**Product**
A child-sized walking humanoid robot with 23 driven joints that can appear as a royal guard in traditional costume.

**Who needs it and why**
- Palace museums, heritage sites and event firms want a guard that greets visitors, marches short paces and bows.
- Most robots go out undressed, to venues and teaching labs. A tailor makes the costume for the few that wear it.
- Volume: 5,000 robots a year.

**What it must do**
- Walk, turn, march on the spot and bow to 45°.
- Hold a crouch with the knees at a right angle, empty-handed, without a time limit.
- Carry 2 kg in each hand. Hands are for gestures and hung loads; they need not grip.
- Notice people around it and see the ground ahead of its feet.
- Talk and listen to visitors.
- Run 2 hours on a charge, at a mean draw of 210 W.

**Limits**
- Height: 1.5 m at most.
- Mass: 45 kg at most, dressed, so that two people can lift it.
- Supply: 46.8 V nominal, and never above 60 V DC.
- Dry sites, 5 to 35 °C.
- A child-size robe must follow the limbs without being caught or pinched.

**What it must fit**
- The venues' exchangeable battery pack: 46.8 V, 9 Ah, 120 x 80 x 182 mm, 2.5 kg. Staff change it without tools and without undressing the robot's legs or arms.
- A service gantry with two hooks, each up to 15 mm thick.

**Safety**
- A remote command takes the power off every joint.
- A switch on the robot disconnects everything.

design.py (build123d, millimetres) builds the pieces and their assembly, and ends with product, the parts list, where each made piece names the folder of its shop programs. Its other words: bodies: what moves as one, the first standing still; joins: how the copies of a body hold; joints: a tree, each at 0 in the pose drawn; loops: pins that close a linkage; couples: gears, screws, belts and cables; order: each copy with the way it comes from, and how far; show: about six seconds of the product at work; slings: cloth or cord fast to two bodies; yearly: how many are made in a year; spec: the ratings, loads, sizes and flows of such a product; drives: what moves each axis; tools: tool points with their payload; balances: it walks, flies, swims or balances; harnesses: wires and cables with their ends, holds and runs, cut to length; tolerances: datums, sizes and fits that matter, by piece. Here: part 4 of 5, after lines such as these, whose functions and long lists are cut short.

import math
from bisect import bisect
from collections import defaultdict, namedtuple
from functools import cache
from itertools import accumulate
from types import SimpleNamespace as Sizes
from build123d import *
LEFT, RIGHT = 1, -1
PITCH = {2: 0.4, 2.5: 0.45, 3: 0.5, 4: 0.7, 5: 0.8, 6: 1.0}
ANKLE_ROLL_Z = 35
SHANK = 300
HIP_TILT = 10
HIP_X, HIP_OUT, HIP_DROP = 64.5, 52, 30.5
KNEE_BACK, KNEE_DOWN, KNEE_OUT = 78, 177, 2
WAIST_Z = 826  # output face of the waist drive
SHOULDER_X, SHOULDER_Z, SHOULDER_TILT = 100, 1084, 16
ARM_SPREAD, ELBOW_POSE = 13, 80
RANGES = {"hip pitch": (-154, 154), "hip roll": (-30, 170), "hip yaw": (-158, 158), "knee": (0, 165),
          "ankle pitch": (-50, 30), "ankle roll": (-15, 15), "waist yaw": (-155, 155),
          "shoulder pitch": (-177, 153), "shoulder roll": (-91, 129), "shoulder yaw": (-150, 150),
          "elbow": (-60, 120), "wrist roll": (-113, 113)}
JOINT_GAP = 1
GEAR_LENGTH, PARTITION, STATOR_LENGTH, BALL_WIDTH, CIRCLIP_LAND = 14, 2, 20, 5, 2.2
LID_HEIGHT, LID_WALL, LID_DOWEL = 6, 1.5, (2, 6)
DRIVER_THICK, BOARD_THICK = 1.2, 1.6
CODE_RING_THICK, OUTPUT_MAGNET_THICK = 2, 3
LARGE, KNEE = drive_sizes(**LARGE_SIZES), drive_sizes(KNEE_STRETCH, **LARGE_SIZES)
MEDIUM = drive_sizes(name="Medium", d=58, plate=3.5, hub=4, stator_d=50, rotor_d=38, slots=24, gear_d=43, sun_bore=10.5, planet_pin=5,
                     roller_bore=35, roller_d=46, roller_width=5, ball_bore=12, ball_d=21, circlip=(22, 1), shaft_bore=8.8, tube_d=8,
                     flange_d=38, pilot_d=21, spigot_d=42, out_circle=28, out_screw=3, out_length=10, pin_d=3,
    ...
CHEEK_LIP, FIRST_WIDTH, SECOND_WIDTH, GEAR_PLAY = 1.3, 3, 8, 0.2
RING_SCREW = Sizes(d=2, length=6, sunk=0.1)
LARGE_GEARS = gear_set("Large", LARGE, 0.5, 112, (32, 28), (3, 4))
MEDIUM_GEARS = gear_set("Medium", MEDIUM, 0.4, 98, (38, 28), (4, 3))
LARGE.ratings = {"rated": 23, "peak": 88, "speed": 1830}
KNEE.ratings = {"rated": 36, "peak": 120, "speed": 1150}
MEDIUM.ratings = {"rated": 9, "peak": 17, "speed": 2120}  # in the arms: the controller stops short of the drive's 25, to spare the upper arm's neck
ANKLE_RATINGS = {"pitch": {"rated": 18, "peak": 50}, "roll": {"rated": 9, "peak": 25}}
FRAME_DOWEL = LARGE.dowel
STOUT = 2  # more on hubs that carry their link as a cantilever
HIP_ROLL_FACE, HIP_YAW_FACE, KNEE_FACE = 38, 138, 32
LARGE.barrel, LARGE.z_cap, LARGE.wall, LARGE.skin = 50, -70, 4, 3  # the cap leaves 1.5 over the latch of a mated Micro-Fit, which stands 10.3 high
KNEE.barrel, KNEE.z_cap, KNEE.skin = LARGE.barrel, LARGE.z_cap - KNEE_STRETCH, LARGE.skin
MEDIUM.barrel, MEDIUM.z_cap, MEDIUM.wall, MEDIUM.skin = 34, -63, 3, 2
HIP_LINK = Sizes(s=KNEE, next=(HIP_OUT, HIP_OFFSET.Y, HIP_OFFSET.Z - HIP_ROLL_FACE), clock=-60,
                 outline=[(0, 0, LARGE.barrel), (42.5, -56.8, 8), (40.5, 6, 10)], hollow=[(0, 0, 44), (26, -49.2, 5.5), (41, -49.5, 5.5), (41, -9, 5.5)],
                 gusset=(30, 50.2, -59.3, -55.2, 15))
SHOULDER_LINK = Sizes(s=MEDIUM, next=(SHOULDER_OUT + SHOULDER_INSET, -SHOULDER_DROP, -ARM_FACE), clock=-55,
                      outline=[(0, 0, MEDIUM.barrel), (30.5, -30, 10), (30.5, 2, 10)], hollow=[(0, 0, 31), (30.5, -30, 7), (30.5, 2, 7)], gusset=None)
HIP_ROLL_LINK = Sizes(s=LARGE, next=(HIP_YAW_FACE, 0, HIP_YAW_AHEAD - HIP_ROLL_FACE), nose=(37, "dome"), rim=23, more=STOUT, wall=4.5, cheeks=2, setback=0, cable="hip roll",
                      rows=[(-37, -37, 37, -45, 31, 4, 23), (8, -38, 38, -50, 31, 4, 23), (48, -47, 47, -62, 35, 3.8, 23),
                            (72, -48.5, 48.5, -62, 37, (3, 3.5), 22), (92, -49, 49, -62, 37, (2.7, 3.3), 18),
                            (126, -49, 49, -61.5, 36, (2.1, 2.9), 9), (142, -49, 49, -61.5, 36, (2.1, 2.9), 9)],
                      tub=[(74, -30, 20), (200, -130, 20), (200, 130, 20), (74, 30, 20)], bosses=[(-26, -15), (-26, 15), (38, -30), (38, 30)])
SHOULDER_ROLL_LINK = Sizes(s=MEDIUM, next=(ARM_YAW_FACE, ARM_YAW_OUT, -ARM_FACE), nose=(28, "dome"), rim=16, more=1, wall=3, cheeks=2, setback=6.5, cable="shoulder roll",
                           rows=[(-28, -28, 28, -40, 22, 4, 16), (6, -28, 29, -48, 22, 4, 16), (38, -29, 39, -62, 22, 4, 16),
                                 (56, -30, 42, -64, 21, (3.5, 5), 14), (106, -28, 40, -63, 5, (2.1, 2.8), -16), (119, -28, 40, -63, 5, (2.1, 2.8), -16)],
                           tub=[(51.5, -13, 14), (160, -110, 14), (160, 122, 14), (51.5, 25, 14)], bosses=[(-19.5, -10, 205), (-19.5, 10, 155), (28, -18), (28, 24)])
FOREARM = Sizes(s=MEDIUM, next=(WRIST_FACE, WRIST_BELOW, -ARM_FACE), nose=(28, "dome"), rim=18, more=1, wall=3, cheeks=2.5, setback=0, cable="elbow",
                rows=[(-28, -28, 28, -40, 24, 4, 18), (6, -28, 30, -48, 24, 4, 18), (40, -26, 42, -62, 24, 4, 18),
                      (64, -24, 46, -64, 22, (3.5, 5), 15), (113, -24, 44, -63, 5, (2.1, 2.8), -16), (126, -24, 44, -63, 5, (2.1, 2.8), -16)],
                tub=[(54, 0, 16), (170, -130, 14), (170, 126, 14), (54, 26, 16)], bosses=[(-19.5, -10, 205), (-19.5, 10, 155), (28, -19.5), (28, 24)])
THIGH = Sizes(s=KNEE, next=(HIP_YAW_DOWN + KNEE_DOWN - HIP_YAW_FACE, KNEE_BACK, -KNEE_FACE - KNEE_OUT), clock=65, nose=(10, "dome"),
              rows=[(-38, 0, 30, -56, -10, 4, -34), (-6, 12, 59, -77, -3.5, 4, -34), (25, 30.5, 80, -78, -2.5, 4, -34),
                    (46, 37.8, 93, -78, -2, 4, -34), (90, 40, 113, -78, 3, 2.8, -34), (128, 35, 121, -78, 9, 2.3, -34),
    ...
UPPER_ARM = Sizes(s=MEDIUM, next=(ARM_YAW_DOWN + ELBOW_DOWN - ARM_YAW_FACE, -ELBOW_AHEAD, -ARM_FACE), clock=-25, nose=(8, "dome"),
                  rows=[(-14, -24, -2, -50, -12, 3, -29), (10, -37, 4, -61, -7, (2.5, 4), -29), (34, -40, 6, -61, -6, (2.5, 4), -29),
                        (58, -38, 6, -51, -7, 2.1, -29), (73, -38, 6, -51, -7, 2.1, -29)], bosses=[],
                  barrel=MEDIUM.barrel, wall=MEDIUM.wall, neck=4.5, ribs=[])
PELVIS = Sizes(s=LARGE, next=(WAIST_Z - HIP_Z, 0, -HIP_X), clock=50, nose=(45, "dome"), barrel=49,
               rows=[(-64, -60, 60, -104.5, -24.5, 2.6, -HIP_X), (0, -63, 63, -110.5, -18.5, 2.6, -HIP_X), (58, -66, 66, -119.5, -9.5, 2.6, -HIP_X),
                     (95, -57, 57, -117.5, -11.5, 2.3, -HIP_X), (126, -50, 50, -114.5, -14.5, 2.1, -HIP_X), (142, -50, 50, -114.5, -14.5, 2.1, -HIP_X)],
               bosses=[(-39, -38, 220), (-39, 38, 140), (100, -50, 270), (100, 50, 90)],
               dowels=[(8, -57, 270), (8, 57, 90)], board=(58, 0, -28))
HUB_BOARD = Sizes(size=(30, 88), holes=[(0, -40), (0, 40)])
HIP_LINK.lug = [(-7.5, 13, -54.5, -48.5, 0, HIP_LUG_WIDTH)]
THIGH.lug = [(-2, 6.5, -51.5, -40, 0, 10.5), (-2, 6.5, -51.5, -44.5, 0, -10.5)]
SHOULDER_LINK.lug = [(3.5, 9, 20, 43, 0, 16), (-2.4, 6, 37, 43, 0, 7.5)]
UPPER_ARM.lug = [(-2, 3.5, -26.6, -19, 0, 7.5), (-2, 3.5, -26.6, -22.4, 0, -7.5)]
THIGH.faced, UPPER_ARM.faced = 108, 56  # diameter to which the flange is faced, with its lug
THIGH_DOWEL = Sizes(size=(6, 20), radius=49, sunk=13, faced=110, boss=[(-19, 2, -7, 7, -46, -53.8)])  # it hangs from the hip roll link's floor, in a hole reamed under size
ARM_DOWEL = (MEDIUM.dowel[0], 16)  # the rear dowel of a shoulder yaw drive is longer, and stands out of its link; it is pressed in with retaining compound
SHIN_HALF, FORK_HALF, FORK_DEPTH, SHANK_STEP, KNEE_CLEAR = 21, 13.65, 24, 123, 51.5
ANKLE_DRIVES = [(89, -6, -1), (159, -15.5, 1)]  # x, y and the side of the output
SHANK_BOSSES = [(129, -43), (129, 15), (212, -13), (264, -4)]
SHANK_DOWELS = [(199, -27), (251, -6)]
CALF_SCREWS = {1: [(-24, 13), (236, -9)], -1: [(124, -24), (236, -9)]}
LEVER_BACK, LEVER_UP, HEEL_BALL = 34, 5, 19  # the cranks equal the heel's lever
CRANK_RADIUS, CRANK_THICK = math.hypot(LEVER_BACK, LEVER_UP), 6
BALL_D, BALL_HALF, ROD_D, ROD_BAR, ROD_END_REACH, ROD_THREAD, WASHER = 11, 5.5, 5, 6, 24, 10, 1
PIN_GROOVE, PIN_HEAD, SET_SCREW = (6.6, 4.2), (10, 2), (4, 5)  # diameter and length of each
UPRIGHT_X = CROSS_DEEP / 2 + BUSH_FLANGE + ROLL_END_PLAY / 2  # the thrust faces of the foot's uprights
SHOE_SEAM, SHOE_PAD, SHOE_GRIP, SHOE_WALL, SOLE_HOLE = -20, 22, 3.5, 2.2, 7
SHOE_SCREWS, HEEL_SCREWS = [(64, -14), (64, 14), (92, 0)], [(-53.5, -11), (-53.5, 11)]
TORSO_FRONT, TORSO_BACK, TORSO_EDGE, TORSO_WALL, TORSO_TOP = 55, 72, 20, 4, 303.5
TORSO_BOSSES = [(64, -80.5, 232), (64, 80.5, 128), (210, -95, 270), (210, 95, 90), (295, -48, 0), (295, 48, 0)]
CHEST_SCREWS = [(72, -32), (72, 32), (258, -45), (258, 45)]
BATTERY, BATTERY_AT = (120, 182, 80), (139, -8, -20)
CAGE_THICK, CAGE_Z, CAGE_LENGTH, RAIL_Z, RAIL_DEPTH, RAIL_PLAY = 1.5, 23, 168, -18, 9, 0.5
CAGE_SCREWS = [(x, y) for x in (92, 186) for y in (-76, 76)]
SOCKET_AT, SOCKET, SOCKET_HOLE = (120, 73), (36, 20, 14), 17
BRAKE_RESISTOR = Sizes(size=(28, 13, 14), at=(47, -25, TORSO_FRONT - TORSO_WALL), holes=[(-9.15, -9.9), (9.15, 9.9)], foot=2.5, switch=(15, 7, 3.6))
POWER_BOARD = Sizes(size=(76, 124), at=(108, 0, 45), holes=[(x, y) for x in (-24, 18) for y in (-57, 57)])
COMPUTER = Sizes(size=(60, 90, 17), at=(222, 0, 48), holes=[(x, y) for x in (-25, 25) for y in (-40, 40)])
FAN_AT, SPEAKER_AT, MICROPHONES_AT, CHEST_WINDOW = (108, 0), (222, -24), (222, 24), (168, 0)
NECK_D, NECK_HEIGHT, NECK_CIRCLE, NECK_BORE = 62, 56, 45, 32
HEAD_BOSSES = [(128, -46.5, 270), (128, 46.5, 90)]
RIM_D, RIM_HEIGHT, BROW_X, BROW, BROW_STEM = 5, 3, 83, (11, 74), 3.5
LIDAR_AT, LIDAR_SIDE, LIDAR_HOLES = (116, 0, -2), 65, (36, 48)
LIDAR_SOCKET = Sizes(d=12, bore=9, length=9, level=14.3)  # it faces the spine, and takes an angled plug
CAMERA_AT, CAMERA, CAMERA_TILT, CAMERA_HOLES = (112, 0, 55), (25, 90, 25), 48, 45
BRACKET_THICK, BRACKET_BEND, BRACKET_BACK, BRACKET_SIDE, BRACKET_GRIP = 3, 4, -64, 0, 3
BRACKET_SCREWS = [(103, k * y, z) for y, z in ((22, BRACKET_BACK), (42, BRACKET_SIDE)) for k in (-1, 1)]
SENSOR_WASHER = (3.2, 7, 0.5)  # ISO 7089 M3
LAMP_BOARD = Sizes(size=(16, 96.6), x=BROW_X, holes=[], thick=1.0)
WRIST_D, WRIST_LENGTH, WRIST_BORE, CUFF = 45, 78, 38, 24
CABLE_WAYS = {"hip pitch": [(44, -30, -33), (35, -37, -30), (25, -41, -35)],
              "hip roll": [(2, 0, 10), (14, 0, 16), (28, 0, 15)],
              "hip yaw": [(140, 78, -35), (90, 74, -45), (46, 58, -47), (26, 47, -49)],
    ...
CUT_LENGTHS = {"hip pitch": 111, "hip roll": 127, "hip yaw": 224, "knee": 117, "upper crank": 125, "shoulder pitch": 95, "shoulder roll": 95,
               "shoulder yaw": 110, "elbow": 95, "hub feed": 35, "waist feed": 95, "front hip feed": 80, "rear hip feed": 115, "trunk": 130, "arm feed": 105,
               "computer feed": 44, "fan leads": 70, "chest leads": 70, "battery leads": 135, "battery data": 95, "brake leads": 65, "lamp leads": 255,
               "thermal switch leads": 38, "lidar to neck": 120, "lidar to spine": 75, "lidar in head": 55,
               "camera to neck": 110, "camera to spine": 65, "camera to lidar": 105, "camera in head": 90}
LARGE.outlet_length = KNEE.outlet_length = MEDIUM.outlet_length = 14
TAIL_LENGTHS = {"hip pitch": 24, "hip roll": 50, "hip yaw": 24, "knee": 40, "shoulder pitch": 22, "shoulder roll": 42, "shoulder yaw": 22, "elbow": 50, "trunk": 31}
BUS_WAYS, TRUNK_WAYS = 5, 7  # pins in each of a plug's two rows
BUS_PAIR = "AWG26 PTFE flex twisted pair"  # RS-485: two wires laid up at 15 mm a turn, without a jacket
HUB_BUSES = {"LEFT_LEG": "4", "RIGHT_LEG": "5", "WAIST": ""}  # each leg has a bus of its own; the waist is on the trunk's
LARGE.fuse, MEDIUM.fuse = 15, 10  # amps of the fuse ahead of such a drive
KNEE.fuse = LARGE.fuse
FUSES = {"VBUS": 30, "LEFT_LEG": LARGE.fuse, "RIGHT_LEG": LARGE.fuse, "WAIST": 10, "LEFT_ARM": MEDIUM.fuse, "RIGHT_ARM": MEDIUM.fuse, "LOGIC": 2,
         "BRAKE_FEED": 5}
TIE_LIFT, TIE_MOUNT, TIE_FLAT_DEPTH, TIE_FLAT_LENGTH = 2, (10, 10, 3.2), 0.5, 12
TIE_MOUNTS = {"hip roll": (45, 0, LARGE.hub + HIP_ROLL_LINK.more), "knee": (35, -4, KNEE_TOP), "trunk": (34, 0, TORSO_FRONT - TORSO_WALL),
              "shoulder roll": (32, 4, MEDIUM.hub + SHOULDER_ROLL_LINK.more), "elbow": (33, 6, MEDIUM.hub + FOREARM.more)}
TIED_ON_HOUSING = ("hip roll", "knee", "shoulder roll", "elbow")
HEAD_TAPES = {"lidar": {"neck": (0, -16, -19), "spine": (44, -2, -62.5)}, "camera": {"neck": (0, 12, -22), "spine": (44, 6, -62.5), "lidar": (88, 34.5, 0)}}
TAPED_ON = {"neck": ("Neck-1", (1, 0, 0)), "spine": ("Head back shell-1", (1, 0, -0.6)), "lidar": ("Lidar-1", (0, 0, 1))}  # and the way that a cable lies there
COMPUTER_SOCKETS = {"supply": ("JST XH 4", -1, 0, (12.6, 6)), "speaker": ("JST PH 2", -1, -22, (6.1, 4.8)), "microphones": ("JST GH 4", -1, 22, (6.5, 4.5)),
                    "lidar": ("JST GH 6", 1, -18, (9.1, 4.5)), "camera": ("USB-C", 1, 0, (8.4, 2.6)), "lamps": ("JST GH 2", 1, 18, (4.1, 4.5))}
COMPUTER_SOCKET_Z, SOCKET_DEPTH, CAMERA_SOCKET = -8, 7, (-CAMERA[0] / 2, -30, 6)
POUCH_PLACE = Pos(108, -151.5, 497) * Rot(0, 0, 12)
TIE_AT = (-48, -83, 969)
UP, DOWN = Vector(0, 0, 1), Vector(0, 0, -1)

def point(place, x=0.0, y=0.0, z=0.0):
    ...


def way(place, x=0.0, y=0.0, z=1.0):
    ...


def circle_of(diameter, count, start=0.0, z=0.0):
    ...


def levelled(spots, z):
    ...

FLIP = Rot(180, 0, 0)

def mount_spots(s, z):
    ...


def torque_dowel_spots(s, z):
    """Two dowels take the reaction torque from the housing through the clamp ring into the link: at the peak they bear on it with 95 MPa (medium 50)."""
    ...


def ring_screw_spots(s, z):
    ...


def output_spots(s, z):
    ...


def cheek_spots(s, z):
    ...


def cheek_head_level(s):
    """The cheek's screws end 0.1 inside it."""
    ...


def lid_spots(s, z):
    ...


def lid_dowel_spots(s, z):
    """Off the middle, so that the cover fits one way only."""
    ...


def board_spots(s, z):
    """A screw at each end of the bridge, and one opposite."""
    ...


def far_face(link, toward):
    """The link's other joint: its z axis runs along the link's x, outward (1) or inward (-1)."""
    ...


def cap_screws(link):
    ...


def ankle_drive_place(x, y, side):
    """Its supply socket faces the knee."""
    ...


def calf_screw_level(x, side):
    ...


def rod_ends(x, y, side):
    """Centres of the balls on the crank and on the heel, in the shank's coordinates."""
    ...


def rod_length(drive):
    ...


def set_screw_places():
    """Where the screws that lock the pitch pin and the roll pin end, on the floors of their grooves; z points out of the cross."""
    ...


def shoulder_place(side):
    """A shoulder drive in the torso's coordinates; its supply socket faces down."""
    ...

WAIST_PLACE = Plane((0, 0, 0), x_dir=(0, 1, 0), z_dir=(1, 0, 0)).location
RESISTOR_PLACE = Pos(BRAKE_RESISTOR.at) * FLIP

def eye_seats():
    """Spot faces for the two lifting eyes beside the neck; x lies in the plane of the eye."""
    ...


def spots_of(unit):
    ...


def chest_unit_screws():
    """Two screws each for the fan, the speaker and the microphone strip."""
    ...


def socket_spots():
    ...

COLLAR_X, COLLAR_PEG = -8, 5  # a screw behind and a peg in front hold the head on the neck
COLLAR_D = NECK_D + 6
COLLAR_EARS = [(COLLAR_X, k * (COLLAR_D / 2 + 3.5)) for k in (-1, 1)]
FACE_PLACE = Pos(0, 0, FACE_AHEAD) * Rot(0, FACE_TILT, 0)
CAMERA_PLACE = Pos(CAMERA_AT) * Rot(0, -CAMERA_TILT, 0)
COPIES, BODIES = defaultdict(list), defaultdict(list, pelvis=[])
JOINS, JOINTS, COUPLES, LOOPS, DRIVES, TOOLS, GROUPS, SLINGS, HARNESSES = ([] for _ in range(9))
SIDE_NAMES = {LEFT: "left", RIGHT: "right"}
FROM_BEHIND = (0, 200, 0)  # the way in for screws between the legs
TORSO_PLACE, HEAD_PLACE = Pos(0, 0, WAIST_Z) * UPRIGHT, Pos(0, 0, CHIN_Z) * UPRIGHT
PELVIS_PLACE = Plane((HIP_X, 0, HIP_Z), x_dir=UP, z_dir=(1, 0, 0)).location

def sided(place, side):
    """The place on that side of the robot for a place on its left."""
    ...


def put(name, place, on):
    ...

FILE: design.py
class Bench:
    """One run of assembly steps. Places are given for the left side; a right-hand bench mirrors them."""

    def __init__(self, side=LEFT, steps=None):
        self.side, self.steps = side, [] if steps is None else steps

    def bring(self, copies, place, *moves):
        """The copies arrive along moves, listed in the place's axes from their seat outward."""
        path = [way(place, *move) * Vector(move).length for move in moves]
        path = [Vector(self.side * v.X, v.Y, v.Z) for v in path]
        self.steps.append({"put": copies, **({"path": path} if path[1:] else {"from": path[0].normalized(), "travel": path[0].length})})

    def set(self, name, place, on):
        return put(name, sided(place, self.side), on)

    def fit(self, name, place, on, *moves):
        """One copy; a plain number is a move along its z axis."""
        copy = self.set(name, place, on)
        if self.steps:
            self.bring([copy], place, *(move if isinstance(move, tuple) else (0, 0, move) for move in moves))
        else:
            self.steps.append({"put": [copy]})
        return copy

    def screw(self, name, place, spots, on, head=1, *moves):
        """Screws at the spots, their heads toward the place's +z (1) or -z (-1)."""
        copies = [self.set(name, place * Pos(spot) * (FLIP if head < 0 else Location()), on) for spot in spots]
        self.bring(copies, place, (0, 0, head * (float(name.rpartition("x")[2]) + 2)), *moves)
        return copies[-1]

    def dowel(self, name, size, into, place, spots, on, sunk=None):
        """Dowels pressed in at the spots, from the place's -z side: half way, or as deep as sunk."""
        pins = [self.set(name, place * Pos(spot) * Pos(0, 0, (sunk or size[1] / 2) - size[1]), on) for spot in spots]
        self.bring(pins, place, (0, 0, -size[1]))
        JOINS.extend([pin, into, "press"] for pin in pins)

    def close(self, name):
        GROUPS.append({"group": name, "steps": self.steps})
        return ["@" + name]

    def hinge(self, name, on, moves, place, span=None):
        place = sided(place, self.side)
        JOINTS.append({"name": name, "type": "hinge", "on": on, "moves": moves, "at": place.position, "axis": way(place) * self.side,
                       **({"range": span} if span else {})})


def own_name(s):
    """What those of a drive's pieces are called that grow with its motor."""
    return "Knee" if s is KNEE else s.name


def joint_drive(bench, s, joint, on, moves, place, output, *approach, pose=0, works=None):
    """Builds a drive aside and screws it into its link. place: of its housing; output: of its flange, on the same axis."""
    kind = joint.removeprefix(SIDE_NAMES[bench.side] + " ")
    gears = MEDIUM_GEARS if s is MEDIUM else LARGE_GEARS
    spin, size, own = joint + " rotor", s.name, own_name(s)
    rear = Pos(0, 0, -s.stretch)
    board_place = place * Pos(0, 0, s.z_rear) * FLIP
    unmirrored = lambda spots: [(p.X, p.Y * bench.side, p.Z) for p in spots]
    aside = Bench(bench.side)
    board = aside.fit(f"{size} driver board", board_place, on)
    grip = aside.fit("Trunk grommet" if kind == "waist yaw" else "Grommet", board_place, on, 12)
    fitted_board = aside.close(joint + " board")
    aside = Bench(bench.side)
    cover = aside.fit(f"{size} rear cover", place * rear, on)
    pad = aside.fit(f"{size} gap pad", place * rear, on, 10)
    aside.bring(fitted_board, place, (0, 0, 15))
    aside.screw("Pan screw M2x5", place, unmirrored(board_spots(s, s.z_rear)), on)
    electronics = aside.close(joint + " electronics")

    aside = Bench(bench.side)
    case = aside.fit(f"{own} housing", place, on)
    balls = []
    for level in (s.z_collar, s.z_collar + BALL_WIDTH):
        balls.append([aside.set(f"{size} rotor bearing {part}", place * Pos(0, 0, level), body_name) for part, body_name in (("outer", on), ("inner", spin))])
        aside.bring(balls[-1], place, (0, 0, 40))
    clip = aside.fit(f"{size} circlip", place, on, 30)
    shaft = aside.fit(f"{size} rotor shaft", place, spin, -40 - s.stretch)
    sun = aside.fit(f"{gears.name} sun gear", place, spin, 30)
    magnets = aside.fit(f"{own} rotor", place, spin, -30 - s.stretch)
    coils = aside.fit(f"{own} stator", place, on, -30 - s.stretch)
    rotor_ring = aside.fit(f"{size} rotor encoder magnet", place * rear, spin, -10)
    annulus = aside.fit(f"{gears.name} ring gear", place, on, 30)
    planets = aside.fit(f"{gears.name} planet carrier", output, moves, 30)
    rollers = [aside.set(f"{size} output bearing outer", place, on), aside.set(f"{size} output bearing inner", output, moves)]
    aside.bring(rollers, place, (0, 0, 25))
    flange = aside.fit(f"{size} output flange", output, moves, 25)
    aside.screw(f"Cap screw M{s.cheek_screw}x{s.cheek_length}", output, cheek_spots(s, cheek_head_level(s)), moves)
    tube = aside.fit(f"{own} cable tube", output, moves, -60 - s.stretch)
    output_ring = aside.fit(f"{size} output encoder magnet", output * rear, moves, -10)
    dowels = torque_dowel_spots(s, -s.z_front)
    if kind == "shoulder yaw":
        aside.dowel("Medium stop dowel", ARM_DOWEL, case, place * FLIP, [dowels.pop(1)], on, s.dowel[1] / 2)
    aside.dowel("Medium dowel" if s is MEDIUM else "Frame dowel", s.dowel, case, place * FLIP, dowels, on)
    aside.fit(f"{size} clamp ring", place, on, 15)
    aside.screw(f"Countersunk screw M{RING_SCREW.d}x{RING_SCREW.length}", place, unmirrored(ring_screw_spots(s, s.z_seat - RING_SCREW.sunk)), on)
    aside.dowel("Cover dowel", LID_DOWEL, case, place, lid_dowel_spots(s, s.z_rear), on)
    aside.bring(electronics, place, (0, 0, -15))
    closed = aside.screw("Cap screw M2x12", place, lid_spots(s, s.z_lid), on, -1)
    if kind in TIED_ON_HOUSING:
        tie_mount(aside, case, place * Pos(s.d / 2 - TIE_FLAT_DEPTH, 0, s.z_rear + TIE_FLAT_LENGTH / 2) * Rot(0, 90, 0), on)
    JOINS.extend([a, b, "press"] for a, b in [*((inner, shaft) for _, inner in balls), (sun, shaft), (magnets, shaft), (annulus, case),
                                              (rollers[0], case), (rollers[1], flange), (planets, flange)])
    JOINS.extend([[coils, board, "solder"], [clip, case, "snap"], [grip, board, "snap"]])
    # Retaining compound keeps the rotor bearings from creeping in the warm housing.
    JOINS.extend([a, b, "glue"] for a, b in [*((outer, case) for outer, _ in balls), (coils, case), (rotor_ring, magnets), (tube, flange),
                                             (output_ring, tube), (pad, cover)])

    bench.bring(aside.close(joint + " drive"), place, *(approach or [(0, 0, -70)]))
    last = bench.screw(f"Countersunk screw M{s.mount_screw}x{s.mount_length}", place, mount_spots(s, -JOINT_GAP), on)
    bench.hinge(joint, on, moves, output, [end - pose for end in RANGES[kind]] if kind in RANGES else None)
    bench.hinge(spin, on, spin, place)
    COUPLES.append({"follows": spin, "drive": joint, "ratio": gears.ratio, "between": [sun, planets], "unit": True})
    DRIVES.append({"joint": joint, "by": [coils, magnets], **s.ratings, "brake": False, **(works or {})})
    return Sizes(s=s, joint=joint, side=bench.side, place=place, moves=moves, case=case, board=board, grip=grip, closed=closed, last=last)


def on_output(bench, name, place, on, s, output, *way_in, more=0):
    """Sets a link on a drive's pilot and pins, and screws it down. more: by how much its hub is thicker than usual."""
    copy = bench.set(name, place, on)
    bench.bring([copy], output, (0, 0, 70))
    bench.screw(f"Cap screw M{s.out_screw}x{s.out_length + more // 2 * 2}", output, output_spots(s, s.hub + more), on, 1, *way_in)
    return copy


def tie_mount(bench, carrier_copy, place, on):
    JOINS.append([bench.fit("Tie mount", place, on, 70), carrier_copy, "glue"])


def barrel_link(bench, link, name, s, output):
    """A link whose flange sits on the output; gives its place."""
    place = output * far_face(link, -1).inverse()
    on_output(bench, f"{name} frame".capitalize(), place, name, s, output, (0, 60, 0))
    return place


def close_barrel(bench, link, name, place, *approach):
    bench.fit(f"{name} cover".capitalize(), place, name, *(approach or [-50]))
    bench.screw("Cap screw M2x16", place, cap_screws(link), name, -1, (0, 0, -15))
    if link is THIGH:
        bench.screw("Cap screw M4x12", place, levelled(link.bosses, link.next[2] - 4), name, -1, (0, 0, -45), FROM_BEHIND)


def ladle_link(bench, link, name, place, joint, moves, turn):
    """A link on the output at place, with the drive that it holds along it; gives that drive and its output."""
    frame = on_output(bench, ladle_name(link, name) + " frame", place, name, link.s, place, more=link.more)
    tie_mount(bench, frame, place * Pos(TIE_MOUNTS[link.cable]), name)
    seat = place * far_face(link, 1)
    if link is HIP_ROLL_LINK:
        bench.dowel("Large stop dowel", THIGH_DOWEL.size, frame, seat * FLIP, [(0, THIGH_DOWEL.radius, JOINT_GAP)], name, THIGH_DOWEL.sunk)
    output = seat * Rot(0, 0, turn)
    return joint_drive(bench, link.s, joint, name, moves, seat * Rot(0, 0, 90), output, (0, 0, link.s.z_seat - 4.2), (80, 0, 0)), output


def ladle_name(link, name):
    """Both legs share their hip roll link."""
    return "Hip roll link" if link is HIP_ROLL_LINK else name.capitalize()


def close_ladle(bench, link, name, place):
    bench.fit(ladle_name(link, name) + " cover", place, name, 60)
    bench.screw("Button screw M2.5x6", place, levelled(link.bosses, link.rim + 2), name)


def ankle_rod(bench, shank, drive, name, crank, foot):
    top, bottom = rod_ends(*drive)
    along, across = (bottom - top).normalized(), (UP - (bottom - top).normalized() * (bottom - top).normalized().Z)
    length = rod_length(drive)
    aside = Bench(bench.side)
    aside.fit(" ".join(name.split()[1:]).capitalize(), shank * Plane((top + bottom - along * length) / 2, z_dir=along).location, name)
    for centre, inward, on in ((top, along, crank), (bottom, -along, foot)):
        end = shank * Plane(centre, x_dir=across, z_dir=inward).location
        aside.fit("Lock nut", end * Pos(0, 0, ROD_END_REACH), name, -20)
        aside.bring([aside.set("Rod end", end, name), aside.set("Rod end ball", shank * Pos(centre), on)], end, (0, 0, -20))
    bench.fit("Heel washer", shank * Plane(bottom - UP * drive[2] * (BALL_HALF + WASHER), z_dir=UP * drive[2]).location, foot, 40)
    bench.bring(aside.close(name), shank, (0, 0, 40 * drive[2]))
    bench.screw("Button screw M5x16", shank, [top + UP * drive[2] * BALL_HALF], crank, drive[2])
    last = bench.screw("Button screw M5x20", shank, [bottom + UP * drive[2] * BALL_HALF], foot, drive[2])
    upper, lower = (sided(shank * Plane(centre, z_dir=along).location, bench.side) for centre in (top, bottom))
    JOINTS.append({"name": name, "type": "ball", "on": crank, "moves": name, "at": upper.position, "axis": way(upper)})
    LOOPS.append({"between": [name, foot], "type": "ball", "at": lower.position, "axis": way(lower)})
    return last


def lower_leg(bench, knee_drive, knee):
    hand_name = SIDE_NAMES[bench.side]
    shank, cross, foot, pitch, roll = (f"{hand_name} {name}" for name in ("shank", "ankle cross", "foot", "ankle pitch", "ankle roll"))
    place = knee * Pos(0, 0, -KNEE_FACE)
    sole = Pos(place.position.X, place.position.Y, 0) * Rot(0, 0, -90)
    cheeks = {side: place * Plane((SHANK, 0, side * FORK_HALF), z_dir=(0, 0, -side)).location for side in (1, -1)}
    cranks = [place * Plane((x, y, side * (SHIN_HALF + JOINT_GAP)), x_dir=(-LEVER_UP, LEVER_BACK, 0), z_dir=(0, 0, side)).location for x, y, side in ANKLE_DRIVES]
    names = [f"{hand_name} upper crank", f"{hand_name} lower crank"]

    outer = on_output(bench, f"{hand_name} outer shank frame".capitalize(), place, shank, LARGE, knee, more=STOUT)
    tie_mount(bench, outer, place * Pos(TIE_MOUNTS["knee"]), shank)
    lower = joint_drive(bench, MEDIUM, names[1], shank, names[1], place * ankle_drive_place(*ANKLE_DRIVES[1]), cranks[1],
                        works={"joint": roll, "with": pitch, **ANKLE_RATINGS["roll"]})
    JOINS.append([bench.fit("Ankle bush", cheeks[1], shank, 20), outer, "press"])
    bench.dowel("Frame dowel", FRAME_DOWEL, outer, place, levelled(SHANK_DOWELS, 0), shank)
    aside = Bench(bench.side)
    aside.fit("Ankle cross", sole * Pos(0, 0, ANKLE_ROLL_Z), cross)
    locks = [COPIES["Ankle cross"][-1] * tip * Pos(0, 0, SET_SCREW[1]) for tip in set_screw_places()]
    aside.fit("Pitch pin", place * Pos(SHANK), cross, -45 * bench.side)
    Bench(steps=aside.steps).fit("Set screw", locks[0], cross, 12)
    bench.bring(aside.close(cross), place, (0, 0, -45))
    aside = Bench(bench.side)
    inner = aside.fit(f"{hand_name} inner shank frame".capitalize(), place, shank)
    upper = joint_drive(aside, MEDIUM, names[0], shank, names[0], place * ankle_drive_place(*ANKLE_DRIVES[0]), cranks[0],
                        works={"joint": pitch, "with": roll, **ANKLE_RATINGS["pitch"]})
    JOINS.append([aside.fit("Ankle bush", cheeks[-1], shank, 20), inner, "press"])
    bench.bring(aside.close(f"{hand_name} inner shank"), place, (0, 0, -90))
    bench.screw("Button screw M4x30", place, [(x, y, -SHIN_HALF) for x, y in SHANK_BOSSES], shank, -1, (0, 0, -40), FROM_BEHIND)
    for crank, name in zip(cranks, names):
        on_output(bench, "Ankle crank", crank, name, MEDIUM, crank, more=CRANK_THICK - MEDIUM.hub)

    aside = Bench(bench.side)
    plate = aside.fit("Foot plate", sole, foot)
    for k in (1, -1):
        upright = sole * Plane((k * UPRIGHT_X, 0, ANKLE_ROLL_Z), z_dir=(-k, 0, 0), x_dir=UP).location
        JOINS.append([aside.fit("Ankle bush", upright, foot, 8, (40, 0, 0)), plate, "press"])
    bench.bring(aside.close(foot), sole, (0, 0, -50))
    roll_axis = sole * Plane((0, 0, ANKLE_ROLL_Z), z_dir=(1, 0, 0)).location
    bench.fit("Roll pin", roll_axis * FLIP, cross, -45)
    Bench(steps=bench.steps).fit("Set screw", locks[1], cross, 12)
    bench.hinge(pitch, shank, cross, place * Pos(SHANK), RANGES["ankle pitch"])
    bench.hinge(roll, cross, foot, roll_axis, RANGES["ankle roll"])
    for drive, name, crank in zip(ANKLE_DRIVES, ("long rod", "short rod"), names):
        last = ankle_rod(bench, place, drive, f"{hand_name} {name}", crank, foot)
    joint_cable(knee_drive, upper, place, "knee", last)
    joint_cable(upper, lower, place, "upper crank", last)

    for name, screws, out in (("Shoe", SHOE_SCREWS, 90), ("Heel cap", HEEL_SCREWS, -60)):
        bench.fit(name, sole, foot, 22, (out, 0, 0))
        bench.screw("Tapping screw 2.9x13", sole, levelled(screws, SHOE_PAD - SHOE_GRIP), foot, -1)
    JOINS.append([bench.fit("Sole", sole, foot, -20), plate, "glue"])
    for side, name in ((1, "outer"), (-1, "inner")):
        bench.fit(f"{hand_name} {name} calf cover".capitalize(), place, shank, 60 * side)
        bench.screw("Button screw M3x6", place, [(x, y, calf_screw_level(x, side) + 2 * side) for x, y in CALF_SCREWS[side]], shank, side,
                    (0, 0, 35 * side), FROM_BEHIND)


def hip_drive(bench):
    hand_name = SIDE_NAMES[bench.side]
    bench.fit(f"{hand_name} pelvis half".capitalize(), PELVIS_PLACE, "pelvis")
    output = PELVIS_PLACE * Rot(0, 0, 180 - HIP_TILT)
    return joint_drive(bench, LARGE, f"{hand_name} hip pitch", "pelvis", f"{hand_name} hip pitch link", PELVIS_PLACE * Rot(0, 0, PELVIS.clock * bench.side), output), output


def leg(bench, pitch, output):
    named = lambda name: f"{SIDE_NAMES[bench.side]} {name}"
    hip = barrel_link(bench, HIP_LINK, named("hip pitch link"), LARGE, output)
    swing = hip * Rot(0, 0, 90)
    roll = joint_drive(bench, KNEE, named("hip roll"), named("hip pitch link"), named("hip roll link"), hip * Rot(0, 0, HIP_LINK.clock), swing)
    joint_cable(pitch, roll, hip, "hip pitch")
    yaw, output = ladle_link(bench, HIP_ROLL_LINK, named("hip roll link"), swing, named("hip yaw"), named("thigh"), 90)
    joint_cable(roll, yaw, swing, "hip roll")
    close_barrel(bench, HIP_LINK, named("hip pitch link"), hip)
    thigh = barrel_link(bench, THIGH, named("thigh"), LARGE, output)
    shank = thigh * Rot(0, 0, 180 + HIP_TILT)
    knee = joint_drive(bench, KNEE, named("knee"), named("thigh"), named("shank"), thigh * Rot(0, 0, THIGH.clock), shank)
    joint_cable(yaw, knee, thigh, "hip yaw")
    close_ladle(bench, HIP_ROLL_LINK, named("hip roll link"), swing)
    lower_leg(bench, knee, shank)
    close_barrel(bench, THIGH, named("thigh"), thigh)


def arm(bench, pitch, output):
    named = lambda name: f"{SIDE_NAMES[bench.side]} {name}"
    shoulder = barrel_link(bench, SHOULDER_LINK, named("shoulder pitch link"), MEDIUM, output)
    swing = shoulder * Rot(0, 0, 90 - SHOULDER_TILT + ARM_SPREAD)
    roll = joint_drive(bench, MEDIUM, named("shoulder roll"), named("shoulder pitch link"), named("shoulder roll link"),
                       shoulder * Rot(0, 0, SHOULDER_LINK.clock), swing, pose=ARM_SPREAD)
    joint_cable(pitch, roll, shoulder, "shoulder pitch")
    yaw, output = ladle_link(bench, SHOULDER_ROLL_LINK, named("shoulder roll link"), swing, named("shoulder yaw"), named("upper arm"), 90)
    joint_cable(roll, yaw, swing, "shoulder roll")
    close_barrel(bench, SHOULDER_LINK, named("shoulder pitch link"), shoulder)
    upper = barrel_link(bench, UPPER_ARM, named("upper arm"), MEDIUM, output)
    forearm = upper * Rot(0, 0, 90 + ELBOW_POSE)
    backward = tuple(Vector(0, -90).rotate(Axis.Z, -UPPER_ARM.clock))
    elbow = joint_drive(bench, MEDIUM, named("elbow"), named("upper arm"), named("forearm"), upper * Rot(0, 0, UPPER_ARM.clock), forearm,
                        (0, 0, -34), backward, pose=ELBOW_POSE)
    joint_cable(yaw, elbow, upper, "shoulder yaw")
    close_ladle(bench, SHOULDER_ROLL_LINK, named("shoulder roll link"), swing)
    wrist, output = ladle_link(bench, FOREARM, named("forearm"), forearm, named("wrist roll"), named("hand"), 0)
    joint_cable(elbow, wrist, forearm, "elbow")
    close_barrel(bench, UPPER_ARM, named("upper arm"), upper, -31, (0, -90, 0))
    close_ladle(bench, FOREARM, named("forearm"), forearm)
    on_output(bench, "Wrist link", output * Rot(0, 0, 0 if bench.side == LEFT else 180), named("hand"), MEDIUM, output)
    palm = forearm * Pos(FOREARM.next) * Pos(WRIST_LENGTH)
    copy = bench.fit(named("hand").capitalize(), palm, named("hand"), (30, 0, 0))
    bench.screw("Countersunk screw M3x45", palm, [(-CUFF / 2, 0, WRIST_D / 2)], named("hand"))
    TOOLS.append({"on": copy, "at": sided(palm * Pos(45, 0, -17), bench.side).position, "payload_kg": 2})


def torso(bench, waist, output):
    """The frame with its drives and electronics; gives both shoulder drives with their outputs."""
    place = TORSO_PLACE
    frame = on_output(bench, "Torso frame", place, "torso", LARGE, output, more=STOUT)
    tie_mount(bench, frame, place * Pos(TIE_MOUNTS["trunk"]) * FLIP, "torso")
    bench.fit("Computer", place * Pos(COMPUTER.at), "torso", -90)
    bench.screw("Button screw M3x8", place * Pos(0, 0, -3), spots_of(COMPUTER), "torso", -1)
    shoulders = []
    for side, name in SIDE_NAMES.items():
        seat = place * shoulder_place(LEFT)
        shoulders.append((joint_drive(Bench(side, bench.steps), MEDIUM, f"{name} shoulder pitch", "torso", f"{name} shoulder pitch link",
                                      seat, seat, (0, 0, -12), (0, 70, 0)), seat))
    bench.fit("Power board", place * Pos(POWER_BOARD.at) * FLIP, "torso", 90)
    bench.screw("Button screw M3x6", place * Pos(0, 0, -BOARD_THICK), spots_of(POWER_BOARD), "torso", -1)
    bench.fit("Brake resistor", place * RESISTOR_PLACE, "torso", 90)
    bench.screw("Button screw M3x6", place * RESISTOR_PLACE, levelled(BRAKE_RESISTOR.holes, BRAKE_RESISTOR.foot), "torso")
    screws = chest_unit_screws()
    for k, (name, at, thick, screw) in enumerate((("Fan", FAN_AT, 10, "M3x14"), ("Speaker", SPEAKER_AT, 2, "M3x6"), ("Microphone array", MICROPHONES_AT, 2, "M3x6"))):
        bench.fit(name, place * Pos(*at, TORSO_FRONT), "torso", 20)
        last = bench.screw("Button screw " + screw, place * Pos(0, 0, thick), screws[2 * k:2 * k + 2], "torso")
    torso_cables(waist, [drive for drive, _ in shoulders], last)
    aside = Bench()
    aside.fit("Battery cage", place * Pos(BATTERY_AT[0]), "torso")
    aside.fit("Battery socket", place * Pos(*SOCKET_AT, CAGE_Z), "torso", -50)
    aside.screw("Button screw M3x6", place, socket_spots(), "torso")
    bench.bring(aside.close("battery bay"), place, (0, 0, -70))
    bench.screw("Button screw M3x6", place, [(x, y, CAGE_Z) for x, y in CAGE_SCREWS], "torso", -1)
    battery_cables()
    for seat in eye_seats():
        bench.fit("Lifting eye", place * seat.place, "torso", 20)
    return shoulders


def head(bench):
    place, neck = HEAD_PLACE, Pos(0, 0, WAIST_Z + TORSO_TOP)
    bench.fit("Neck", neck, "torso", 20)
    bench.screw("Cap screw M4x10", neck, circle_of(NECK_CIRCLE, 4, 45, 4), "torso")
    aside = Bench()
    bracket = aside.fit("Sensor bracket", place, "torso")
    for spot in BRACKET_SCREWS:
        JOINS.append([aside.fit("Clinch nut", place * Pos(spot) * Pos(0, 0, BRACKET_THICK), "torso", 10), bracket, "press"])
    lidar = place * Plane(LIDAR_AT, x_dir=UP, z_dir=(-1, 0, 0)).location
    for name, seat, back, holes, screw in (("Depth camera", place * CAMERA_PLACE, -CAMERA[2] / 2, GridLocations(0, CAMERA_HOLES, 1, 2), "M3x6"),
                                           ("Lidar", lidar, 0, GridLocations(*LIDAR_HOLES, 2, 2), "M3x8")):
        aside.fit(name, seat, "torso", 50)
        under_heads = seat * Pos(0, 0, back - BRACKET_THICK - SENSOR_WASHER[2])
        for hole in holes.locations:
            aside.fit("Sensor washer", under_heads * hole, "torso", -8)
        aside.screw("Button screw " + screw, under_heads, [hole.position for hole in holes.locations], "torso", -1)
    bench.fit("Head back shell", place, "torso", -50)
    bench.screw("Button screw M3x8", place, [(COLLAR_X, 0, -COLLAR_D / 2 - 0.3)], "torso", -1)
    bench.bring(aside.close("sensors"), place, (0, 0, 90))
    cabled = bench.screw("Button screw M3x8", place * Pos(0, 0, -BRACKET_GRIP), BRACKET_SCREWS, "torso", -1)
    # The face is changed as one spare, with its lights and lamp board.
    aside = Bench()
    face = aside.fit("Head front shell", place, "torso")
    front = place * FACE_PLACE
    filament = aside.fit("Face filament", front, "torso", 20)
    lights = [aside.fit("Face light", front, "torso", 20), aside.fit("Brow light", front * Pos(BROW_X), "torso", 20)]
    JOINS.extend([light, face, "glue"] for light in lights)
    board = aside.fit("Lamp board", front * Pos(LAMP_BOARD.x, 0, -BROW_STEM - LAMP_BOARD.thick), "torso", -70)
    JOINS.extend([[board, lights[1], "glue"], [filament, board, "solder"]])
    bench.bring(aside.close("face"), place, (0, 0, 70))
    bench.screw("Tapping screw 2.9x13", place, levelled(HEAD_BOSSES + COLLAR_EARS, -2.5), "torso", -1)
    head_cables(cabled)

def dress(bench):
    def wear(name, under, how, on="torso", place=Location()):
        copy = put(name, place, on)
        JOINS.append([copy, under, how])
        bench.steps.append({"put": [copy], "in_place": "tied"})
        return copy

    bodice = wear("Robe bodice", "Back cover-1", "rests")
    JOINS.append([bodice, "Chest cover-1", "rests"])
    lapel = wear("Robe lapel", bodice, "sew")
    wear("Robe collar", lapel, "sew")
    wear("Chest tie", lapel, "sew", place=Pos(TIE_AT))
    wear("Robe skirt", bodice, "sew")
    wrist = COPIES["Left forearm frame"][0] * far_face(FOREARM, -1) * Pos(0, 0, 3) * Rot(0, 0, 90)
    biceps = COPIES["Left upper arm frame"][0] * far_face(UPPER_ARM, -1) * Pos(0, 0, 5) * Rot(0, 0, 180)
    for side, name in SIDE_NAMES.items():
        upper_arm, forearm = f"{name} upper arm", f"{name} forearm"
        arm_band = wear("Arm band", f"{upper_arm} frame-1".capitalize(), "tie", upper_arm, sided(biceps, side))
        wrist_band = wear("Wrist band", f"{forearm} frame-1".capitalize(), "tie", forearm, sided(wrist, side))
        upper = wear(f"{name} upper sleeve".capitalize(), bodice, "sew")
        lower = wear(f"{name} lower sleeve".capitalize(), wrist_band, "sew", forearm)
        JOINS.extend([half, arm_band, "sew"] for half in (upper, lower))
        SLINGS.extend([[upper, "torso", upper_arm], [lower, upper_arm, forearm]])
    sash = wear("Sash", bodice, "tie")
    wear("Sash tail", sash, "sew")
    wear("Pouch", wear("Pouch strap", sash, "sew"), "sew", place=POUCH_PLACE)
    film = bench.fit("Face film", Location(), "torso", (0, -60, 0))
    JOINS.append([film, wear("Headband", "Head back shell-1", "tie"), "glue"])
    ankle = Pos(-HIP_X - HIP_OUT - KNEE_OUT)
    wear("Ankle band", wear("Ankle wrap", "Right outer calf cover-1", "tie", "right shank", ankle), "tie", "right shank", ankle)


def robot():
    """The pelvis is closed first; legs, torso, head and arms grow outward from it."""
    main = Bench()
    left_hip = hip_drive(main)
    seat = PELVIS_PLACE * far_face(PELVIS, 1)
    output = TORSO_PLACE * WAIST_PLACE
    waist = joint_drive(main, LARGE, "waist yaw", "pelvis", "torso", seat, output, (0, 0, -10), (0, -70, 0))
    main.fit("Hub board", PELVIS_PLACE * Pos(PELVIS.board) * Rot(0, 180, 0), "pelvis", 50)
    main.screw("Button screw M3x6", PELVIS_PLACE * Pos(PELVIS.board) * Pos(0, 0, -BOARD_THICK), HUB_BOARD.holes, "pelvis", -1)
    main.dowel("Frame dowel", FRAME_DOWEL, "Left pelvis half-1", PELVIS_PLACE, levelled(PELVIS.dowels, -HIP_X), "pelvis")
    aside, right = Bench(RIGHT), Bench(RIGHT, main.steps)
    right_hip = hip_drive(aside)
    pelvis_cables(waist, left_hip[0], right_hip[0])
    main.bring(aside.close("right pelvis half"), PELVIS_PLACE, (0, 0, -70))
    right.screw("Cap screw M4x12", PELVIS_PLACE, levelled(PELVIS.bosses, 4 - HIP_X), "pelvis")
    leg(main, *left_hip)
    leg(right, *right_hip)
    shoulders = torso(main, waist, output)
    head(main)
    main.fit("Chest cover", TORSO_PLACE, "torso", 40)
    main.screw("Button screw M3x6", TORSO_PLACE, [(x, y, TORSO_FRONT + 2) for x, y in CHEST_SCREWS], "torso")
    main.fit("Back cover", TORSO_PLACE, "torso", -60)
    main.screw("Button screw M3x10", TORSO_PLACE, levelled(TORSO_BOSSES, -3), "torso", -1)
    JOINS.append([main.fit("Battery", TORSO_PLACE * Pos(BATTERY_AT[0]), "torso", (0, -200, 0)), "Battery cage-1", "snap"])
    for side, shoulder in zip(SIDE_NAMES, shoulders):
        arm(Bench(side, main.steps), *shoulder)
    dress(main)
    return GROUPS + main.steps


# ======== Wiring ========

WIRED_ALIKE = "not told apart: the board's sockets are wired alike, so a swap does no harm"
LIKE_PLUGS = {"Hub board": "by a label on each feed", "Lamp board": "the board has one socket",
              "Power board": "by side: only the two arm feeds are alike, and each reaches only its own socket"}


def socket_level(s):
    return s.z_rear - DRIVER_THICK - s.socket_height


def in_grommet(drive):
    place = sided(drive.place, drive.side)
    return {"by": drive.grip, "at": point(place, 0, 0, drive.s.z_rear - DRIVER_THICK / 2), "along": way(place)}


def through_bore(drive):
    """From the drive's grommet through its cable tube."""
    return [point(sided(drive.place, drive.side), 0, 0, z) for z in (drive.s.z_partition, -2)]


def into_inlet(drive):
    """Through the slot of the rear cover to the drive's inlet socket."""
    return [point(sided(drive.place, drive.side), drive.s.d / 2 - 1, 0, socket_level(drive.s))]


def stretch(name, place, side=LEFT, first=(), last=()):
    """A free length and the points that it is led over."""
    return [CUT_LENGTHS[name], *first, *(sided(place * Pos(p), side).position for p in CABLE_WAYS[name]), *last]


def harness(name, after, a, b, run, cover="twisted", **contents):
    HARNESSES.append({"name": name.capitalize(), "after": after, "ends": {"a": a, "b": b},
                      "runs": [{"via": ["a", *run, "b"], **({"cover": cover} if cover else {})}], **contents})


def cable_tie(link):
    mount = next(copy for copy in BODIES[link] if copy.startswith("Tie mount"))
    place = COPIES["Tie mount"][int(mount.rpartition("-")[2]) - 1]
    return {"tie": mount, "at": point(place, 0, 0, TIE_MOUNT[2] + TIE_LIFT), "along": way(place, 1, 0, 0)}


def straight_through(*cores):
    return [[net, f"a.{pin}", f"b.{pin}", kind, amps] for pin, (net, kind, amps) in enumerate(cores, 1)]


def bus_nets(ways=BUS_WAYS, rail="VBUS", bus=""):
    """One row of a bus plug has the pack's voltage and the RS-485 pair's A; the other has the return and B."""
    return [*[rail] * (ways - 1), "A" + bus, *["GND"] * (ways - 1), "B" + bus]


def bus_pins(s, ways=BUS_WAYS):
    """The pins of those nets: the large drives' Micro-Fit counts along its rows, the medium drives' PHD across them."""
    return [1 + (2 * k + row if s is MEDIUM else k + ways * row) for row in (0, 1) for k in range(ways)]


def bus_wires(first, second, amps, rail="VBUS", bus="", ways=BUS_WAYS):
    """Thin fine-stranded wires share the current, so that the bundle twists freely; A and B are a twisted pair without a jacket.
    first, second: the size of plug at each end. bus: its name at the first end, where that differs."""
    power, share = f"AWG{22 if ways == BUS_WAYS else 20} PTFE flex", amps / (ways - 1)
    kinds = {second.inlet: (power + " red", share), "GND": (power + " black", share), "A": (BUS_PAIR + " white", 0.05), "B": (BUS_PAIR + " green", 0.05)}
    return [[net if source == net else f"{source}>{net}", f"a.{a}", f"b.{b}", *kinds[net]]
            for source, net, a, b in zip(bus_nets(ways, rail, bus), bus_nets(ways, second.inlet), bus_pins(first, ways), bus_pins(second, ways))]


def inlet(drive):
    return {"board": drive.board, "ref": "J1", "keyed": WIRED_ALIKE}


def outlet(drive):
    return {**inlet(drive), "ref": "J2", "fitted_in_place": True}


def board_end(board, ref):
    return {"board": board + "-1", "ref": ref, "keyed": LIKE_PLUGS[board]}


def joint_cable(source, drive, link_place, kind, after=None):
    """Each drive comes with its cable in its bore; it runs through the link that the drive turns to the next drive.
    The wires lie loose between the drive's grommet and a tie in that link, which keep the joint's twist off both plugs."""
    later = {"after": after or drive.last}
    run, holds = [source.s.outlet_length, "grommet", *stretch(kind, link_place, drive.side, through_bore(source))], {"grommet": in_grommet(source)}
    if kind in TAIL_LENGTHS:
        run += ["relief", TAIL_LENGTHS[kind]]
        holds["relief"] = cable_tie(source.moves) | later
    harness(f"{SIDE_NAMES[drive.side]} {kind} cable", source.closed, outlet(source), inlet(drive) | later,
            run + into_inlet(drive), cover=None, holds=holds, wires=bus_wires(source.s, drive.s, drive.s.fuse))


def pelvis_cables(waist, left, right):
    for name, ref, rail, drive in (("front hip feed", "J2", "LEFT_LEG", left), ("rear hip feed", "J3", "RIGHT_LEG", right), ("waist feed", "J4", "WAIST", waist)):
        harness(name, "Hub board-1", board_end("Hub board", ref), inlet(drive), stretch(name, PELVIS_PLACE, last=into_inlet(drive)), cover=None,
                wires=bus_wires(LARGE, LARGE, FUSES[rail], rail, HUB_BUSES[rail]))


def unit_end(unit, by, at, out, row=(0, 1, 0), **more):
    """A socket or the leads of a bought unit, given in its own coordinates."""
    place = COPIES[unit][0]
    return {"on": unit + "-1", "by": by, "at": point(place, *at), "out": way(place, *out), "row": way(place, *row), **more}


def computer_end(name):
    by, edge, y, _ = COMPUTER_SOCKETS[name]
    return unit_end("Computer", by, (edge * COMPUTER.size[0] / 2, y, COMPUTER_SOCKET_Z), (edge, 0, 0))


def torso_cables(waist, shoulders, after):
    power = lambda ref: board_end("Power board", ref)
    harness("trunk", waist.closed, {**power("J2"), "after": after, "fitted_in_place": True}, {**board_end("Hub board", "J1"), "after": "Hub board-1"},
            [TAIL_LENGTHS["trunk"], "relief", *stretch("trunk", TORSO_PLACE, last=through_bore(waist)[::-1]), "grommet", *stretch("hub feed", PELVIS_PLACE)],
            cover=None, wires=bus_wires(LARGE, LARGE, FUSES["VBUS"], "DRIVES", "1", TRUNK_WAYS),
            holds={"relief": {**cable_tie("torso"), "after": after}, "grommet": in_grommet(waist)})
    for bus, (rail, drive) in enumerate(zip(("LEFT_ARM", "RIGHT_ARM"), shoulders), 2):
        harness(f"{SIDE_NAMES[drive.side]} arm feed", after, power(f"J{bus + 1}"), inlet(drive), stretch("arm feed", TORSO_PLACE, drive.side, last=into_inlet(drive)),
                cover=None, wires=bus_wires(MEDIUM, MEDIUM, FUSES[rail], rail, str(bus)))
    harness("brake leads", after, power("J8"), unit_end("Brake resistor", "lead", (-BRAKE_RESISTOR.size[0] / 2, 0, 7), (-1, 0, 0), pitch=3),
            stretch("brake leads", TORSO_PLACE), wires=straight_through(("BRAKE", "AWG20 silicone black", 2), ("BRAKE_FEED", "AWG20 silicone red", 2)))
    cut_out = (BRAKE_RESISTOR.switch[0] / 2, 0, BRAKE_RESISTOR.size[2] + BRAKE_RESISTOR.switch[2] / 2)
    harness("thermal switch leads", after, power("J9"), unit_end("Brake resistor", "lead", cut_out, (1, 0, 0), pitch=2), stretch("thermal switch leads", TORSO_PLACE),
            wires=straight_through(("COOL", "AWG28 silicone white", 0.01), ("GND", "AWG28 silicone black", 0.01)))
    harness("computer feed", after, power("J5"), computer_end("supply"), stretch("computer feed", TORSO_PLACE),
            wires=straight_through(("+12V", "AWG22 silicone red", 2.4), ("GND", "AWG22 silicone black", 2.4),
                                   ("HOST_TX", "AWG28 silicone white", 0.01), ("HOST_RX", "AWG28 silicone green", 0.01)))
    harness("fan leads", after, power("J6"), unit_end("Fan", "lead", (20, 11, 4), (1, 0, 0)), stretch("fan leads", TORSO_PLACE),
            wires=straight_through(("+12V", "AWG28 red", 0.1), ("GND", "AWG28 black", 0.1)))
    harness("speaker leads", after, computer_end("speaker"), unit_end("Speaker", "lead", (-18, 0, 5), (-1, 0, 0)), stretch("chest leads", TORSO_PLACE),
            wires=straight_through(("SPK+", "AWG26 red", 1), ("SPK-", "AWG26 black", 1)))
    harness("microphone leads", after, computer_end("microphones"), unit_end("Microphone array", "lead", (-13, -10, 5), (-1, 0, 0)),
            stretch("chest leads", TORSO_PLACE, RIGHT),
            wires=straight_through(("+5V", "AWG28 red", 0.2), ("D-", "AWG28 white", 0.01), ("D+", "AWG28 green", 0.01), ("GND", "AWG28 black", 0.2)))


def battery_cables():
    """Both plugs lie below the cage, where a hand reaches them."""
    plug = lambda ref: {**board_end("Power board", ref), "after": "@battery bay"}
    leads = lambda y, pitch: unit_end("Battery socket", "lead", (0, y, 0), (0, 0, 1), (1, 0, 0), pitch=pitch)
    harness("battery leads", "Battery socket-1", plug("J1"), leads(-2, 5), stretch("battery leads", TORSO_PLACE), cover=None,
            wires=straight_through(("GND", "AWG12 silicone black", FUSES["VBUS"]), ("PACK", "AWG12 silicone red", FUSES["VBUS"])))
    harness("battery data", "Battery socket-1", plug("J7"), leads(6, 1.5), stretch("battery data", TORSO_PLACE),
            wires=straight_through(("SMBC", "AWG26 silicone yellow", 0.01), ("SMBD", "AWG26 silicone blue", 0.01)))


def sensor_cable(name, sensor, plug, cable, after):
    """It is plugged into its sensor on the bench, and taped down the spine, out of the lidar's view, once the bracket is in the head."""
    run, holds = [], {}
    for hold, at in HEAD_TAPES[sensor].items():
        on, along = TAPED_ON[hold]
        run += [*stretch(f"{sensor} to {hold}", HEAD_PLACE), hold]
        holds[hold] = {"by": "tape", "on": on, "at": point(HEAD_PLACE, *at), "along": way(HEAD_PLACE, *along), "after": after}
    harness(name, plug["on"], {**computer_end(sensor), "after": after}, plug, run + stretch(sensor + " in head", HEAD_PLACE), cover=None, holds=holds,
            cables=[{"d": 3, "from": "a", "to": "b", **cable}])


def head_cables(after):
    # Each core with its pin in the Mid-360's socket.
    cores = [("+12V", 1, "red", 0.6), ("GND", 2, "black", 0.6), ("TX+", 4, "orange", 0.02), ("TX-", 5, "yellow", 0.02), ("RX+", 6, "green", 0.02), ("RX-", 7, "white", 0.02)]
    plug = unit_end("Lidar", "M12 12", (-LIDAR_SIDE / 2 - LIDAR_SOCKET.length, 0, LIDAR_SOCKET.level), (-1, 0, 0), exit=DOWN)
    cable = {"kind": "6x0.08 twisted-pair cable", "cores": [[net, str(k), str(pin), colour, amps] for k, (net, pin, colour, amps) in enumerate(cores, 1)]}
    sensor_cable("lidar leads", "lidar", plug, cable, after)
    plug = unit_end("Depth camera", "USB-C", CAMERA_SOCKET, (-1, 0, 0), (0, 0, 1), exit=way(HEAD_PLACE, 0, 1, 0))
    sensor_cable("camera cable", "camera", plug, {"kind": "USB cable", "amps": 0.7}, after)
    harness("lamp leads", after, computer_end("lamps"), board_end("Lamp board", "J1"), stretch("lamp leads", HEAD_PLACE), cover="sleeve",
            wires=straight_through(("+5V", "AWG28 silicone red", 0.15), ("GND", "AWG28 silicone black", 0.15)))


# ======== Bill of materials ========

SILVER, DARK, BLACK, ROBE_RED = "#b4b7ba paint", "#2c2e32 paint", "#131417 plastic", "#b0202f fabric"
DIE_CAST, BAR, SHAFT_STEEL, SHELL = "aluminium A380", "aluminium 6061-T6", "alloy steel 42CrMo4", "PC-ABS"


def made(material, finish, *names):
    return {name: {"folder": name.lower().replace(" ", "_"), "material": material, "finish": finish} for name in names}


def both(*names):
    return [f"{side} {name}" for name in names for side in ("Left", "Right")]


def bought(what, material, finish, grams, **more):
    """The parts of one bought unit, with the grams of each."""
    return {name: {"bought": what, "material": material, "finish": finish, "grams": mass, **more} for name, mass in grams.items()}


def female(size, spots, z0, z1):
    return [{"male": False, "d": size, "pitch": PITCH[size], "from": [x, y, z0], "to": [x, y, z1]} for x, y in spots]


def motor_pieces(s, ratings, stator_grams, rotor_grams):
    """The motor, and the pieces whose length follows from it."""
    name, motor = own_name(s), f"frameless inner-rotor motor {s.stator_d} x {s.stator_length}, {ratings}, with thermistor"
    return {**made(BAR, "aluminium", f"{name} housing"), **made("stainless steel 304", "stainless steel", f"{name} cable tube"),
            **bought(motor, "steel", "copper", {f"{name} stator": stator_grams}), **bought(motor, "steel", "steel", {f"{name} rotor": rotor_grams})}


def drive_pieces(s, ball_bearing, grams):
    size = s.name
    weighed = lambda *parts: {f"{size} {part}": grams[part] for part in parts}
    return {**made(BAR, "aluminium", f"{size} clamp ring"), **made(DIE_CAST, "aluminium", f"{size} rear cover"),
            **made(SHAFT_STEEL, "blackened steel", f"{size} output flange"), **made(SHAFT_STEEL, "steel", f"{size} rotor shaft"),
            **made("FR4", "green", f"{size} driver board"),
            **bought(f"crossed roller bearing {s.roller_bore} x {s.roller_d} x {s.roller_width}", "bearing steel 100Cr6", "steel",
                     weighed("output bearing inner", "output bearing outer")),
            **bought(f"axial nonius code ring {s.code_ring[1]} x {s.code_ring[0]}, {s.code_poles} and {s.code_poles - 1} pole pairs, on a steel back", "ferrite", "black",
                     weighed("rotor encoder magnet")),
            **bought(f"ring magnet NdFeB N42SH {s.magnet_d} x {s.tube_d} x {OUTPUT_MAGNET_THICK}, diametral", "NdFeB", "nickel", weighed("output encoder magnet")),
            **bought(f"internal circlip DIN 472 {s.ball_d} x {s.circlip[1]}", "spring steel", "blackened steel", weighed("circlip"), flexible=True),
            **bought(f"self-adhesive thermal pad {3 * s.bridge_pitch} x {s.switch}, 6 W/mK, 1.25 thick before it is squeezed", "silicone", "grey rubber", weighed("gap pad")),
            **{f"{size} rotor bearing {part}": {"bought": ball_bearing} for part in ("inner", "outer")}}


def reducer_pieces(gears, sun, annulus, planets):
    """A gear cutter supplies each set, ground and matched."""
    s, name = gears.s, gears.name
    unit = (f"two-stage planetary reducer set {gears.ratio}:1, module {gears.module}, ring {gears.annulus}, suns {gears.suns[0]} and {gears.suns[1]}",
            "case-hardening steel 16MnCr5", "steel")
    threads = female(s.cheek_screw, [(p.X, p.Y) for p in cheek_spots(s, 0)], s.z_cheek, s.z_shoulder - CHEEK_LIP)
    return {**bought(*unit, {f"{name} sun gear": sun, f"{name} ring gear": annulus}), **bought(*unit, {f"{name} planet carrier": planets}, threads=threads)}
